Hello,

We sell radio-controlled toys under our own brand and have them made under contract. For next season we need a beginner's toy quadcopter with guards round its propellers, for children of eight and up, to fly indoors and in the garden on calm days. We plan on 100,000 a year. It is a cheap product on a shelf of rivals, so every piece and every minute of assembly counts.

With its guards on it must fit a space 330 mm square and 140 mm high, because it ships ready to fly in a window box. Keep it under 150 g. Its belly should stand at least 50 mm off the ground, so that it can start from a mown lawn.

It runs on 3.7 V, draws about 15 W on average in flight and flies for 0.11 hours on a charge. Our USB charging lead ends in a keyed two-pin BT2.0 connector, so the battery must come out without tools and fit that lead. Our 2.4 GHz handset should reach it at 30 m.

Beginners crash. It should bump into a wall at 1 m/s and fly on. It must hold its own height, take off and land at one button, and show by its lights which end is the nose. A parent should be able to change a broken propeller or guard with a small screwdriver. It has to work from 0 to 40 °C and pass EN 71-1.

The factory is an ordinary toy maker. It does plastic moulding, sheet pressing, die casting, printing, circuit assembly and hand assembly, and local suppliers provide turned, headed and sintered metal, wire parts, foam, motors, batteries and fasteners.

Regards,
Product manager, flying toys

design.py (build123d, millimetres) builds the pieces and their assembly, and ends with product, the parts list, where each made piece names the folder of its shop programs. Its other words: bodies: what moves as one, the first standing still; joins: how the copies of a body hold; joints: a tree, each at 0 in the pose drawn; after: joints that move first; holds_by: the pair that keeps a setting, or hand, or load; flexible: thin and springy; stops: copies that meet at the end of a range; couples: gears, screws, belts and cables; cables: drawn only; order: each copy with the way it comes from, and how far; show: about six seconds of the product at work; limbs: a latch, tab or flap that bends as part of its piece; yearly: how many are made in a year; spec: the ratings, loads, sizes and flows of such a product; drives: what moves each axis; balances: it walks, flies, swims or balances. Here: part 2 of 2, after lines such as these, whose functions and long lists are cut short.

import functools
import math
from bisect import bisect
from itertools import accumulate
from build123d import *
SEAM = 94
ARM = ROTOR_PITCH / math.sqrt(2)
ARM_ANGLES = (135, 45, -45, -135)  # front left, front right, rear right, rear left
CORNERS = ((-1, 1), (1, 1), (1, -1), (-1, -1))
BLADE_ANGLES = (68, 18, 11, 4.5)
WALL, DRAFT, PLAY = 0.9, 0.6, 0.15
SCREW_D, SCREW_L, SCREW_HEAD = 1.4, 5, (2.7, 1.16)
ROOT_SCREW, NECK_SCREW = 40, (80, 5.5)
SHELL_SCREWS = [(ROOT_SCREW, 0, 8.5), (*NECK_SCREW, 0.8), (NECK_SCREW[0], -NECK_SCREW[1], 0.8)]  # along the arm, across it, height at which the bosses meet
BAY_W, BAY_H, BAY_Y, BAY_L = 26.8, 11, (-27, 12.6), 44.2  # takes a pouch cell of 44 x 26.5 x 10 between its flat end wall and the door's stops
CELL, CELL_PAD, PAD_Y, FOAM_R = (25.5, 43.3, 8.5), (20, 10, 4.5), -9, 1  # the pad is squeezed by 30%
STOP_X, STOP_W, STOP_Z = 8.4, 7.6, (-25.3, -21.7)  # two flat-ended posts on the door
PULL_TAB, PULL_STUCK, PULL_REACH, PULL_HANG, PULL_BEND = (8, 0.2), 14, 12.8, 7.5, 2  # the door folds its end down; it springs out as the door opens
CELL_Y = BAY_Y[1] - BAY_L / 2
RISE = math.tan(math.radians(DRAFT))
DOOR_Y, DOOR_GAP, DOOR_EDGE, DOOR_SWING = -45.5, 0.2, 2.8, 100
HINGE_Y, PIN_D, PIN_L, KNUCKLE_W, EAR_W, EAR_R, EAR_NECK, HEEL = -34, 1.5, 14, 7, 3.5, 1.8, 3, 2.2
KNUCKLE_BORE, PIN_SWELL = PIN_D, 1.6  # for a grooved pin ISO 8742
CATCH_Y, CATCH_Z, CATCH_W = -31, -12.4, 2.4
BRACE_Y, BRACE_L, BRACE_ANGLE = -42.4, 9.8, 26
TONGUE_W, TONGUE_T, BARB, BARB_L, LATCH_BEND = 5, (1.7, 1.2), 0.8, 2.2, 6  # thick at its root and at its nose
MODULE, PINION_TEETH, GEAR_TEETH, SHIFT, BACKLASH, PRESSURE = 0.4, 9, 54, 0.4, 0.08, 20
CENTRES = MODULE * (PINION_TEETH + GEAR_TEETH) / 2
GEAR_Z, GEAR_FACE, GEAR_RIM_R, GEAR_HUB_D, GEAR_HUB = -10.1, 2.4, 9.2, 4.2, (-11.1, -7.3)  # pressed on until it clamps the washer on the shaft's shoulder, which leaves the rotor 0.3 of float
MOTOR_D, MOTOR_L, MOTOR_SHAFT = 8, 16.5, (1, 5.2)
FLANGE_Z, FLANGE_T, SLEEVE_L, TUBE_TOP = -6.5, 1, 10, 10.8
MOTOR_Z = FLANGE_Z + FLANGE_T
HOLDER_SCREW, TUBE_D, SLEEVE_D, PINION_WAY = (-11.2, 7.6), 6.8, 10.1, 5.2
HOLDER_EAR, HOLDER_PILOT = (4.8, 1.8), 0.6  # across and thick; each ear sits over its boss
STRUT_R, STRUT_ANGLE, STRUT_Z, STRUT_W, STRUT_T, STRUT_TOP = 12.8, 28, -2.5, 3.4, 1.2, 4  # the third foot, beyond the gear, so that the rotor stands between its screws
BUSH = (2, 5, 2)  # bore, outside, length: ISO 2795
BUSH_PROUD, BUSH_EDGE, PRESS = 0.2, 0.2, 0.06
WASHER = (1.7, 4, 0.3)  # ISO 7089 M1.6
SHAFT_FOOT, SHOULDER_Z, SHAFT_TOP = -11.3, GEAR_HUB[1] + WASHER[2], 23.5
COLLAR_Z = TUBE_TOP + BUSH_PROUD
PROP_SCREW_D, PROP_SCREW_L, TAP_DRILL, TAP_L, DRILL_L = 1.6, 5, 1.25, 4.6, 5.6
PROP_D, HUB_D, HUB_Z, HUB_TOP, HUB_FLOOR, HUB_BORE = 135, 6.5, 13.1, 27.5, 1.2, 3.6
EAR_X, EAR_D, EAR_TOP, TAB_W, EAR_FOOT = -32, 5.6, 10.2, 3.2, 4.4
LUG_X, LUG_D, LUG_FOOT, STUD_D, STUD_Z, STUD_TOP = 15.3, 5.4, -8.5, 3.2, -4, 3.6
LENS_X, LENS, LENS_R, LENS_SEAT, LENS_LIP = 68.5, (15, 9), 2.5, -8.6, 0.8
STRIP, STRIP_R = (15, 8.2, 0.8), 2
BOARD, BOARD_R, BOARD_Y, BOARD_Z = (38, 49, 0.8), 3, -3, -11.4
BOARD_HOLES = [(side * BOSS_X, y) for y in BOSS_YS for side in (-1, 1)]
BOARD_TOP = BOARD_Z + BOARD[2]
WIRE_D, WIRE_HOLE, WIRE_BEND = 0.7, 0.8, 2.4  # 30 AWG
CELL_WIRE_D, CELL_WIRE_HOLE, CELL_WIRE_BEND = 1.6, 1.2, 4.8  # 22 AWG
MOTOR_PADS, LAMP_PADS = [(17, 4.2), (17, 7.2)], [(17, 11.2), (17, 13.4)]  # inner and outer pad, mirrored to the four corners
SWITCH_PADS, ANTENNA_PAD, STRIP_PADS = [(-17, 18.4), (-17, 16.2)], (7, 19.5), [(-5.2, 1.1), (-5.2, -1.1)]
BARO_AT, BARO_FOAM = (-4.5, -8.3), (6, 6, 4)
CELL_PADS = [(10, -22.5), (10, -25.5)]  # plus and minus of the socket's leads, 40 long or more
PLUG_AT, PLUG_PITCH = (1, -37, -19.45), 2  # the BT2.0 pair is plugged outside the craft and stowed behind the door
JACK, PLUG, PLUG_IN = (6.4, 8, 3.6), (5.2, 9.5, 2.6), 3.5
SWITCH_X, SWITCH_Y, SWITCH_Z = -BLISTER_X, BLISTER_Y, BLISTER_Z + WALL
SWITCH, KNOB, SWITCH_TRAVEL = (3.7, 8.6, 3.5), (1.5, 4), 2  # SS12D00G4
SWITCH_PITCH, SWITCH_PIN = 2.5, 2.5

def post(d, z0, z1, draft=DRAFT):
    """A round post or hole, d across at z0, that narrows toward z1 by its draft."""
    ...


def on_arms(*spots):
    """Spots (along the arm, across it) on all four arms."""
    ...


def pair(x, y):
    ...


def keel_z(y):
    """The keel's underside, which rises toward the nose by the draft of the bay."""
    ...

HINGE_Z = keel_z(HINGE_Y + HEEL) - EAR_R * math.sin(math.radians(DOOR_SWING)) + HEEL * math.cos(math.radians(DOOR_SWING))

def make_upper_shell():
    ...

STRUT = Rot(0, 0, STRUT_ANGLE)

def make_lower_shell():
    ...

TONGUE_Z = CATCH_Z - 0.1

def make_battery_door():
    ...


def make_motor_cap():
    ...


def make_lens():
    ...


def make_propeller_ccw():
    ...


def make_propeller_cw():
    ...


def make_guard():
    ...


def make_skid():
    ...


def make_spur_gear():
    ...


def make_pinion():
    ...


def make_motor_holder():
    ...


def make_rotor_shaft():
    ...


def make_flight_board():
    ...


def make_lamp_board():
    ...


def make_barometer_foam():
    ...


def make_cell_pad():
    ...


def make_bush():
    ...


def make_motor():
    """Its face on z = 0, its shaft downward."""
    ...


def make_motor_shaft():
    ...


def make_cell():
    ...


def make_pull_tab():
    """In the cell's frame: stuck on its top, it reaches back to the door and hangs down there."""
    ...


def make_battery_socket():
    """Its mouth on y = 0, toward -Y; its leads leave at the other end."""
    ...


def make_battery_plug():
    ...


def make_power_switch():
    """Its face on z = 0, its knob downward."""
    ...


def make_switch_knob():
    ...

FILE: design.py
@functools.cache
def make_screw(d=SCREW_D, length=SCREW_L, head=SCREW_HEAD, tip=(0.3, 1.12)):
    """Pan head with a cross recess."""
    with BuildPart() as screw:
        with BuildSketch(Plane.XZ):
            Polygon((0, -length), (tip[0] / 2, -length), (d / 2, tip[1] - length), (d / 2, 0), (head[0] / 2, 0), (head[0] / 2, 0.55 * head[1]),
                    (0.35 * head[0], head[1]), (0, head[1]), align=None)
        revolve(axis=Axis.Z)
        with Locations((0, 0, head[1])), PolarLocations(0, 2, 0, 180):
            Box(0.55 * head[0], 0.35, 1.2, mode=Mode.SUBTRACT)
    return screw.part


@functools.cache
def make_washer():
    with BuildPart() as washer:
        add(post(WASHER[1], 0, WASHER[2], 0))
        add(post(WASHER[0], 0, WASHER[2], 0), mode=Mode.SUBTRACT)
    return washer.part


def make_hinge_pin():
    with BuildPart() as pin:
        add(post(PIN_D, 0, PIN_L, 0))
        chamfer(pin.edges().filter_by(GeomType.CIRCLE), 0.15)
        with PolarLocations(PIN_SWELL / 2 - 0.15, 3):  # the ridges of its middle third
            add(post(0.3, PIN_L / 3, 2 * PIN_L / 3, 0))
    return pin.part


STRIP_TOP = LENS_SEAT + WALL + STRIP[2]
SWITCH_OFF = SWITCH_Y - SWITCH_TRAVEL / 2

if __name__ == "__main__":
    up, over = Pos(0, 0, SEAM), Rot(180, 0, 0)
    arms = [up * place for place in on_arms((0, 0))]
    pods = [arm * Pos(ARM, 0) for arm in arms]
    rotors = [pod * Rot(0, 0, blade - arm) for pod, blade, arm in zip(pods, BLADE_ANGLES, ARM_ANGLES)]
    motors = [pod * Pos(-CENTRES, 0, MOTOR_Z) for pod in pods]
    cell, plug = up * Pos(0, CELL_Y, keel_z(CELL_Y) + WALL) * Rot(DRAFT, 0, 0), up * Pos(*PLUG_AT) * Rot(0, 0, 90)
    feet = [*(Pos(x, y, FLANGE_Z + HOLDER_EAR[1]) for x, y in pair(*HOLDER_SCREW)), STRUT * Pos(STRUT_R, 0, STRUT_Z + STRUT_T)]
    screw, prop_screw = make_screw(), make_screw(PROP_SCREW_D, PROP_SCREW_L, (3.2, 1.3), (1.2, 0.2))
    assembly = Compound(children=[
        up * make_lower_shell(),  # Lower shell-1
        up * make_upper_shell(),  # Upper shell-1
        up * make_battery_door(),  # Battery door-1
        up * Pos(-PIN_L / 2, HINGE_Y, HINGE_Z) * Rot(0, 90, 0) * make_hinge_pin(),  # Hinge pin-1
        *[pod * make_motor_cap() for pod in pods],  # Motor cap
        *[pod * make_guard() for pod in pods],  # Guard
        *[up * Rot(0, 0, a) * make_skid() for a in (0, 180)],  # Skid
        *[arm * Pos(LENS_X, 0) * make_lens() for arm in arms[:2]],  # Red lens
        *[arm * Pos(LENS_X, 0) * make_lens() for arm in arms[2:]],  # Green lens
        *[arm * Pos(LENS_X, 0, STRIP_TOP) * over * make_lamp_board() for arm in arms[:2]],  # Red lamp board
        *[arm * Pos(LENS_X, 0, STRIP_TOP) * over * make_lamp_board() for arm in arms[2:]],  # Green lamp board
        *[place * make_propeller_cw() for place in rotors[0::2]],  # Propeller CW
        *[place * make_propeller_ccw() for place in rotors[1::2]],  # Propeller CCW
        *[place * make_rotor_shaft() for place in rotors],  # Rotor shaft
        *[place * Pos(0, 0, SHAFT_TOP + HUB_FLOOR) * prop_screw for place in rotors],  # Propeller screw
        *[pod * make_spur_gear() for pod in pods],  # Spur gear
        *[pod * Pos(0, 0, GEAR_HUB[1]) * make_washer() for pod in pods],  # Thrust washer
        *[pod * make_motor_holder() for pod in pods],  # Motor holder
        *[pod * Pos(0, 0, z) * make_bush() for z in (FLANGE_Z - BUSH_PROUD, COLLAR_Z - BUSH[2]) for pod in pods],  # Bush
        *[place * make_motor() for place in motors],  # Motor
        *[place * make_motor_shaft() for place in motors],  # Motor shaft
        *[pod * Pos(-CENTRES, 0) * Rot(0, 0, 180) * make_pinion() for pod in pods],  # Pinion
        up * Pos(0, 0, BOARD_Z) * make_flight_board(),  # Flight board-1
        up * Pos(*BARO_AT, BOARD_TOP) * make_barometer_foam(),  # Barometer foam-1
        plug * make_battery_socket(),  # Battery socket-1
        plug * make_battery_plug(),  # Battery plug-1
        cell * make_cell(),  # Cell-1
        cell * make_pull_tab(),  # Pull tab-1
        up * Pos(0, PAD_Y, keel_z(PAD_Y) + WALL + BAY_H + 2 * (BAY_Y[1] - PAD_Y) * RISE) * Rot(180 - DRAFT, 0, 0) * make_cell_pad(),  # Cell pad-1
        up * Pos(SWITCH_X, SWITCH_Y, SWITCH_Z) * make_power_switch(),  # Power switch-1
        up * Pos(SWITCH_X, SWITCH_OFF, SWITCH_Z) * make_switch_knob(),  # Switch knob-1
        *[pod * foot * screw for pod in pods for foot in feet],  # Holder screw
        *[up * Pos(x, y, BOARD_TOP) * screw for x, y in BOARD_HOLES],  # Board screw
        *[pod * Pos(EAR_X, 0, EAR_FOOT - WALL) * over * screw for pod in pods],  # Cap screw
        *[arm * Pos(a, b, z - WALL) * over * screw for arm in arms for a, b, z in SHELL_SCREWS],  # Shell screw
        *[pod * Pos(LUG_X, 0, STUD_Z - WALL) * over * screw for pod in pods],  # Guard screw
    ])


# ---- product

def copies(name, count, first=1):
    return [f"{name}-{k}" for k in range(first, first + count)]


def put(names, way, travel):
    return {"put": names, "from": way, "travel": travel}


def wire(d, colour, start, points, end):
    """A lead on the frame through points (height from the seam); it leaves along start and arrives along end."""
    spots = [Vector(x, y, z + SEAM) for x, y, z in points]
    level = lambda p, q: Vector(*(u + v if u * v > 1e-6 else 0 for u, v in zip(p.normalized(), q.normalized())))  # no overshoot past a point
    ways = [Vector(start), *(level(b - a, c - b) for a, b, c in zip(spots, spots[1:], spots[2:])), Vector(end)]
    return {"d": d, "finish": f"{colour} plastic", "through": [["frame", list(p), list(w.normalized())] for p, w in zip(spots, ways)]}


def arm_wire(corner, colour, points, pad, level):
    """A lead along the front right arm (along, across, height), past the root screw and down into its pad; mirrored to its corner."""
    sx, sy = corner
    run = [((a - b) / math.sqrt(2), (a + b) / math.sqrt(2), z) for a, b, z in points]
    back = Vector(run[-1][0] - pad[0], run[-1][1] - pad[1]).normalized() * WIRE_BEND
    run += [(pad[0] + 2 * back.X, pad[1] + 2 * back.Y, level), (pad[0] + back.X, pad[1] + back.Y, level), (*pad, level - WIRE_BEND), (*pad, BOARD_TOP)]
    return wire(WIRE_D, colour, UP, [(sx * x, sy * y, z) for x, y, z in run], DOWN)


def motor_wire(corner, colour, pole):
    b, a, top, level = (pole - 0.5) * 0.9, ARM - CENTRES, MOTOR_Z + MOTOR_L, -3
    down = a - 2 * WIRE_BEND
    return arm_wire(corner, colour, [(a, b, top), (a - WIRE_BEND, b, top + WIRE_BEND), (down, b, top), (down, b, level + 4), (down - 4, b, level),
                                     (down - 9, b, level), (LENS_X - 8, b - 1, level), (ROOT_SCREW, b - 5, level)], MOTOR_PADS[pole], level)


def lamp_wire(corner, colour, pole):
    a, b, level = LENS_X + STRIP_PADS[0][0], (2 * pole - 1) * STRIP_PADS[0][1], -4.4
    return arm_wire(corner, colour, [(a, b, STRIP_TOP), (a - 3, b - 0.3, level), (a - 8, b - 1.6, level), (ROOT_SCREW, b / 2 - 4.6, level)], LAMP_PADS[pole], level)


def cell_wire(colour, side):
    """From the plug down round the door's post, and under it to the cell."""
    x, y, z = PLUG_AT[0] + PLUG[1] - PLUG_IN, PLUG_AT[1] + side * PLUG_PITCH / 2, PLUG_AT[2]
    r, end, turn = CELL_WIRE_BEND, CELL_Y - CELL[1] / 2, STOP_X + 2
    return wire(CELL_WIRE_D, colour, (1, 0, 0), [(x, y, z), (turn, y, z), (turn + r, y, z - r), (turn, y, z - 2 * r), (0, y, z - 2 * r), (y - end, end, z - 2 * r + 1)], (0, 1, 0))


def socket_wire(colour, side, pad):
    """From the socket round in a loop, between the bay's roof and the board, and up into its pad."""
    x, y, z = PLUG_AT[0] - JACK[1], PLUG_AT[1] + side * PLUG_PITCH / 2, PLUG_AT[2]
    r, level = (pad[1] - y) / 2, BOARD_Z - CELL_WIRE_BEND
    return wire(CELL_WIRE_D, colour, (-1, 0, 0), [(x, y, z), (x - 1.5 - r, y + r, level - 0.5), (x - 1.5, pad[1], level), (pad[0] - CELL_WIRE_BEND, pad[1], level), (*pad, BOARD_Z)], UP)


def switch_wire(y, pad):
    top, middle = BOARD_TOP + 0.5, (SWITCH_X + pad[0]) / 2
    return wire(WIRE_D, "red", UP, [(SWITCH_X, SWITCH_Y + y, SWITCH_Z + SWITCH[2] + SWITCH_PIN), (SWITCH_X, pad[1], top),
                                    (middle, pad[1], top + pad[0] - middle), (*pad, top), (*pad, BOARD_TOP)], DOWN)


UP, DOWN, BACKWARD = (0, 0, 1), (0, 0, -1), (0, -1, 0)
NAMES = ("front left", "front right", "rear right", "rear left")
PROPELLERS = ("Propeller CW-1", "Propeller CCW-1", "Propeller CW-2", "Propeller CCW-2")
LENSES = (*copies("Red lens", 2), *copies("Green lens", 2))
STRIPS = (*copies("Red lamp board", 2), *copies("Green lamp board", 2))
DRIVES = list(enumerate(NAMES, 1))
WHITE = "white plastic"
MOTOR = "coreless DC motor 816, 8 x 16.5, 3.7 V 50000 rpm, 0.8 ohm, 2 A in bursts, 4.6 A stalled"
SLIDE_SWITCH = "slide switch SS12D00G4, 0.5 A"
PLUG_PAIR = "keyed battery connector BT2.0, 9 A, on 22 AWG leads"
SCREW = {"bought": f"TAPPING {SCREW_D}x{SCREW_L}"}
TURNS = 1440


def spot(k, along, z):
    return list((on_arms((along, 0))[k - 1] * Pos(0, 0, SEAM + z)).position)


product = {
    "name": "Toy quadcopter with propeller guards",
    "yearly": 100000,
    "pieces": {
        "Lower shell": {"folder": "lower_shell", "material": "ABS", "finish": WHITE},
        "Upper shell": {"folder": "upper_shell", "material": "ABS", "finish": WHITE},
        "Battery door": {"folder": "battery_door", "material": "ABS", "finish": WHITE},
        "Motor cap": {"folder": "motor_cap", "material": "ABS", "finish": WHITE},
        "Guard": {"folder": "guard", "material": "PP", "finish": WHITE},
        "Skid": {"folder": "skid", "material": "PP", "finish": WHITE},
        "Propeller CW": {"folder": "propeller_cw", "material": "PP", "finish": WHITE},
        "Propeller CCW": {"folder": "propeller_ccw", "material": "PP", "finish": WHITE},
        "Red lens": {"folder": "lens", "material": "PS", "finish": "clear red plastic"},
        "Green lens": {"folder": "lens", "material": "PS", "finish": "clear green plastic"},
        "Motor holder": {"folder": "motor_holder", "material": "acetal (POM)", "finish": WHITE},
        "Spur gear": {"folder": "spur_gear", "material": "acetal (POM)", "finish": WHITE},
        "Pinion": {"folder": "pinion", "material": "PA6", "finish": WHITE},
        "Rotor shaft": {"folder": "rotor_shaft", "material": "stainless steel 304", "finish": "stainless steel"},
        "Flight board": {"folder": "flight_board", "material": "FR4", "finish": "green"},
        "Red lamp board": {"folder": "red_lamp_board", "material": "FR4", "finish": "white"},
        "Green lamp board": {"folder": "green_lamp_board", "material": "FR4", "finish": "white"},
        "Barometer foam": {"folder": "barometer_foam", "material": "foam", "finish": "black foam"},
        "Cell pad": {"folder": "cell_pad", "material": "foam", "finish": "black foam"},
        "Motor": {"bought": MOTOR, "material": "steel", "finish": "nickel", "grams": 3.65},
        "Motor shaft": {"bought": MOTOR, "material": "steel", "finish": "steel", "grams": 0.15},
        "Cell": {"bought": "lithium polymer pouch cell 852540, 3.7 V 650 mAh 25C, with protection board and thermistor", "material": "aluminium", "finish": "aluminium", "grams": 16},
        "Battery socket": {"bought": PLUG_PAIR, "material": "PA6", "finish": WHITE, "grams": 0.25},
        "Battery plug": {"bought": PLUG_PAIR, "material": "PA6", "finish": WHITE, "grams": 0.25},
        "Power switch": {"bought": SLIDE_SWITCH, "material": "steel", "finish": "nickel", "grams": 0.25},
        "Switch knob": {"bought": SLIDE_SWITCH, "material": "PA6", "finish": "black plastic", "grams": 0.03},
        "Pull tab": {"bought": f"self-adhesive pull tab, PET film {PULL_TAB[0]} x {PULL_TAB[1]}", "material": "PET", "finish": "clear", "flexible": True},
        "Bush": {"bought": "oil-impregnated sintered bronze bush {} x {} x {}, ISO 2795".format(*BUSH), "material": "sintered bronze", "finish": "bronze"},
        "Thrust washer": {"bought": "plain washer {} x {} x {}".format(*WASHER), "material": "steel", "finish": "zinc steel"},
        "Hinge pin": {"bought": f"grooved pin ISO 8742 {PIN_D} x {PIN_L}, ridged in its middle third", "material": "steel", "finish": "zinc steel", "grams": 0.2},
        "Propeller screw": {"bought": f"pan head screw M{PROP_SCREW_D} x {PROP_SCREW_L}, cross recess, with nylon locking patch", "material": "steel", "finish": "blackened steel",
                            "threads": [{"male": True, "d": PROP_SCREW_D, "pitch": 0.35, "from": [0, 0, 0], "to": [0, 0, -PROP_SCREW_L]}]},
        "Holder screw": SCREW, "Board screw": SCREW, "Cap screw": SCREW, "Shell screw": SCREW, "Guard screw": SCREW,
    },
    "bodies": {
        "frame": ["Lower shell-1"],
        **{f"{name} rotor": [PROPELLERS[k - 1], f"Rotor shaft-{k}", f"Propeller screw-{k}", f"Spur gear-{k}", f"Thrust washer-{k}"] for k, name in DRIVES},
        **{f"{name} armature": [f"Motor shaft-{k}", f"Pinion-{k}"] for k, name in DRIVES},
        "door": ["Battery door-1"],
        "knob": ["Switch knob-1"],
    },
    "joins": [
        *[[f"Bush-{k + n}", f"Motor holder-{k}", "press"] for k, _ in DRIVES for n in (0, 4)],
        *[[f"Motor-{k}", f"Motor holder-{k}", "press"] for k, _ in DRIVES],
        *[[f"Pinion-{k}", f"Motor shaft-{k}", "press"] for k, _ in DRIVES],
        *[[f"Spur gear-{k}", f"Rotor shaft-{k}", "press"] for k, _ in DRIVES],
        *[[skid, "Lower shell-1", "snap"] for skid in copies("Skid", 2)],
        *[[lens, "Lower shell-1", "glue"] for lens in LENSES],
        *[[strip, lens, "glue"] for strip, lens in zip(STRIPS, LENSES)],
        ["Hinge pin-1", "Lower shell-1", "press"],
        ["Power switch-1", "Lower shell-1", "glue"],
        ["Cell pad-1", "Lower shell-1", "glue"],
        ["Barometer foam-1", "Flight board-1", "glue"],
        ["Pull tab-1", "Cell-1", "glue"],
    ],
    "joints": [
        *[{"name": f"{name} rotor", "type": "hinge", "on": "frame", "moves": f"{name} rotor", "at": spot(k, ARM, 0), "axis": DOWN if k % 2 else UP} for k, name in DRIVES],
        *[{"name": f"{name} motor", "type": "hinge", "on": "frame", "moves": f"{name} armature", "at": spot(k, ARM - CENTRES, 0), "axis": DOWN if k % 2 else UP} for k, name in DRIVES],
        {"name": "door", "type": "hinge", "on": "frame", "moves": "door", "at": [0, HINGE_Y, SEAM + HINGE_Z], "axis": [1, 0, 0], "range": [0, DOOR_SWING],
         "after": {"latch": LATCH_BEND}, "holds_by": ["Battery door-1", "Lower shell-1"]},
        {"name": "switch", "type": "slide", "on": "frame", "moves": "knob", "at": [SWITCH_X, SWITCH_OFF, SEAM + SWITCH_Z], "axis": [0, 1, 0], "range": [0, SWITCH_TRAVEL],
         "holds_by": ["Switch knob-1", "Power switch-1"]},
    ],
    "limbs": [{"name": "latch", "of": "Battery door-1", "box": [[-TONGUE_W, BRACE_Y + 0.1, TONGUE_Z - 2.4], [TONGUE_W, CATCH_Y + 4, TONGUE_Z + BARB + 0.1]],
               "at": [0, BRACE_Y + 0.1, SEAM + TONGUE_Z - TONGUE_T[0] / 2], "axis": [-1, 0, 0], "range": [0, LATCH_BEND]}],
    "stops": [{"joint": "door", "at": DOOR_SWING, "between": ["Battery door-1", "Lower shell-1"]},
              *[{"joint": "switch", "at": end, "between": ["Switch knob-1", "Power switch-1"]} for end in (0, SWITCH_TRAVEL)]],
    "couples": [{"follows": f"{name} motor", "drive": f"{name} rotor", "ratio": -GEAR_TEETH / PINION_TEETH, "between": [f"Pinion-{k}", f"Spur gear-{k}"]} for k, name in DRIVES],
    # 0.68 mN m an ampere above 0.15 A, through 6 to 1 at 90%: 3.9 mN m at 1.2 A, 6.8 at the controller's limit of 2 A.
    # At 3.7 V it hovers at 4700 rpm and 3.6 mN m; full throttle is 5600 rpm, 5.1 mN m and 1.5 A, and lifts 1.4 times the weight.
    # The rotors turn one way only, as their axes point
    "drives": [{"joint": f"{name} rotor", "by": [f"Motor-{k}", f"Motor shaft-{k}"], "rated": 0.0039, "peak": 0.0068, "speed": 33600} for k, name in DRIVES],
    "balances": True,
    # VBAT: the cell through the BT2.0 pair, 3.7 V, 3.5 to 4.2 A hovering, 6 A at full throttle, 8 A peak; its protection board is the fuse against a short.
    # +3V0: regulator U5 behind the slide switch, 3.0 V, 60 mA.
    # Motors: VBAT and low-side MOSFETs Q1 to Q4 (5 A) with 2 A flywheel diodes, two leads along each arm to J2 to J5.
    # Stall: U1 reads each motor's 15 milliohm shunt (R10 to R13) in every pulse, staggers the pulses and shortens them to a mean of 2 A; 0.3 s at that limit cuts all four.
    # Lamps: VBAT and Q5, two leads along each arm to J6 to J9. Gyro U2 and barometer U3: I2C on the board. Radio U4: 31 mm wire on J10.
    # Switch: two leads to SW1; it carries only the regulator's 60 mA. With it off, or on a stop command or a lost link, the gates' pull-downs cut all four motors. There are no brakes or encoders.
    "cables": [
        *[motor_wire(corner, colour, pole) for k, corner in enumerate(CORNERS) for pole, colour in enumerate(("black", "white") if k % 2 else ("blue", "red"))],
        # the lamp boards are turned and their leads mirrored, so plus and minus change sides from arm to arm
        *[lamp_wire((sx, sy), colour, pole) for sx, sy in CORNERS for pole, colour in enumerate(("red", "black")[::sx * sy])],
        *[lead for colour, side, pad in zip(("red", "black"), (-1, 1), CELL_PADS) for lead in (cell_wire(colour, side), socket_wire(colour, side, pad))],
        *[switch_wire(y, pad) for y, pad in zip((SWITCH_PITCH, 0), SWITCH_PADS)],
        wire(WIRE_D, "grey", UP, [(*ANTENNA_PAD, BOARD_TOP), (*ANTENNA_PAD, BOARD_TOP + 10), (ANTENNA_PAD[0] - 6, ANTENNA_PAD[1], BOARD_TOP + 16),
                                  (ANTENNA_PAD[0] - 17.5, ANTENNA_PAD[1], BOARD_TOP + 16)], (-1, 0, 0)),
    ],
    # The leads, the socket's too, are soldered to the board before it is screwed down; the plug comes on the cell's leads.
    # The propellers' screws take 0.02 N m; their patch locks them.
    "order": [
        {"put": ["Lower shell-1"]},
        put(list(LENSES), UP, 30), put(list(STRIPS), UP, 30),
        put(["Power switch-1", "Switch knob-1"], UP, 45),
        {"put": ["Cell pad-1"], "path": [[0, 0, -3], [0, -55, 0]]},
        *[step for k, name in DRIVES for step in (
            {"group": f"{name} motor", "steps": [{"put": [f"Motor-{k}", f"Motor shaft-{k}"]}, put([f"Pinion-{k}"], DOWN, 10)]},
            {"group": f"{name} drive", "steps": [
                {"put": [f"Motor holder-{k}"]}, put([f"Bush-{k}"], DOWN, 10), put([f"Bush-{k + 4}"], UP, 10), put([f"Rotor shaft-{k}"], UP, 30),
                put([f"Thrust washer-{k}"], DOWN, 10), put([f"Spur gear-{k}"], DOWN, 10), put([f"@{name} motor"], UP, 40)]},
            put([f"@{name} drive"], UP, 30))],
        put(copies("Holder screw", 12), UP, 35),
        {"group": "board", "steps": [{"put": ["Flight board-1"]}, put(["Barometer foam-1"], UP, 10)]},
        put(["@board"], UP, 30), put(copies("Board screw", 4), UP, 25),
        {"group": "top", "steps": [{"put": ["Upper shell-1"]}, put(copies("Motor cap", 4), UP, 20), put(copies("Cap screw", 4), DOWN, 15)]},
        put(["@top"], UP, 35), put(copies("Shell screw", 4 * len(SHELL_SCREWS)), DOWN, 45),
        put(copies("Guard", 4), UP, 35), put(copies("Guard screw", 4), DOWN, 20),
        put(list(PROPELLERS), UP, 20), put(copies("Propeller screw", 4), UP, 15),
        {"group": "cell", "steps": [{"put": ["Cell-1"]}, put(["Pull tab-1"], UP, 15)]}, put(["@cell"], BACKWARD, 70),
        {"group": "connector", "steps": [{"put": ["Battery socket-1"]}, put(["Battery plug-1"], (1, 0, 0), 10)]}, put(["@connector"], BACKWARD, 20),
        put(["Battery door-1"], BACKWARD, 20), put(["Hinge pin-1"], (1, 0, 0), 20),
        put(copies("Skid", 2), DOWN, 20),
    ],
    "show": [
        {"move": {"switch": SWITCH_TRAVEL}, "seconds": 0.4},
        {"light": True, "seconds": 0.4},
        {"move": {f"{name} rotor": TURNS / 4 for name in NAMES}, "seconds": 1.4},
        {"move": {f"{name} rotor": 2 * TURNS for name in NAMES}, "seconds": 3.8, "steady": True},
    ],
    "spec": {"grams": 115, "size": [300, 300, 120], "volts": 3.7, "watts": 15, "run_hours": 0.11},
}
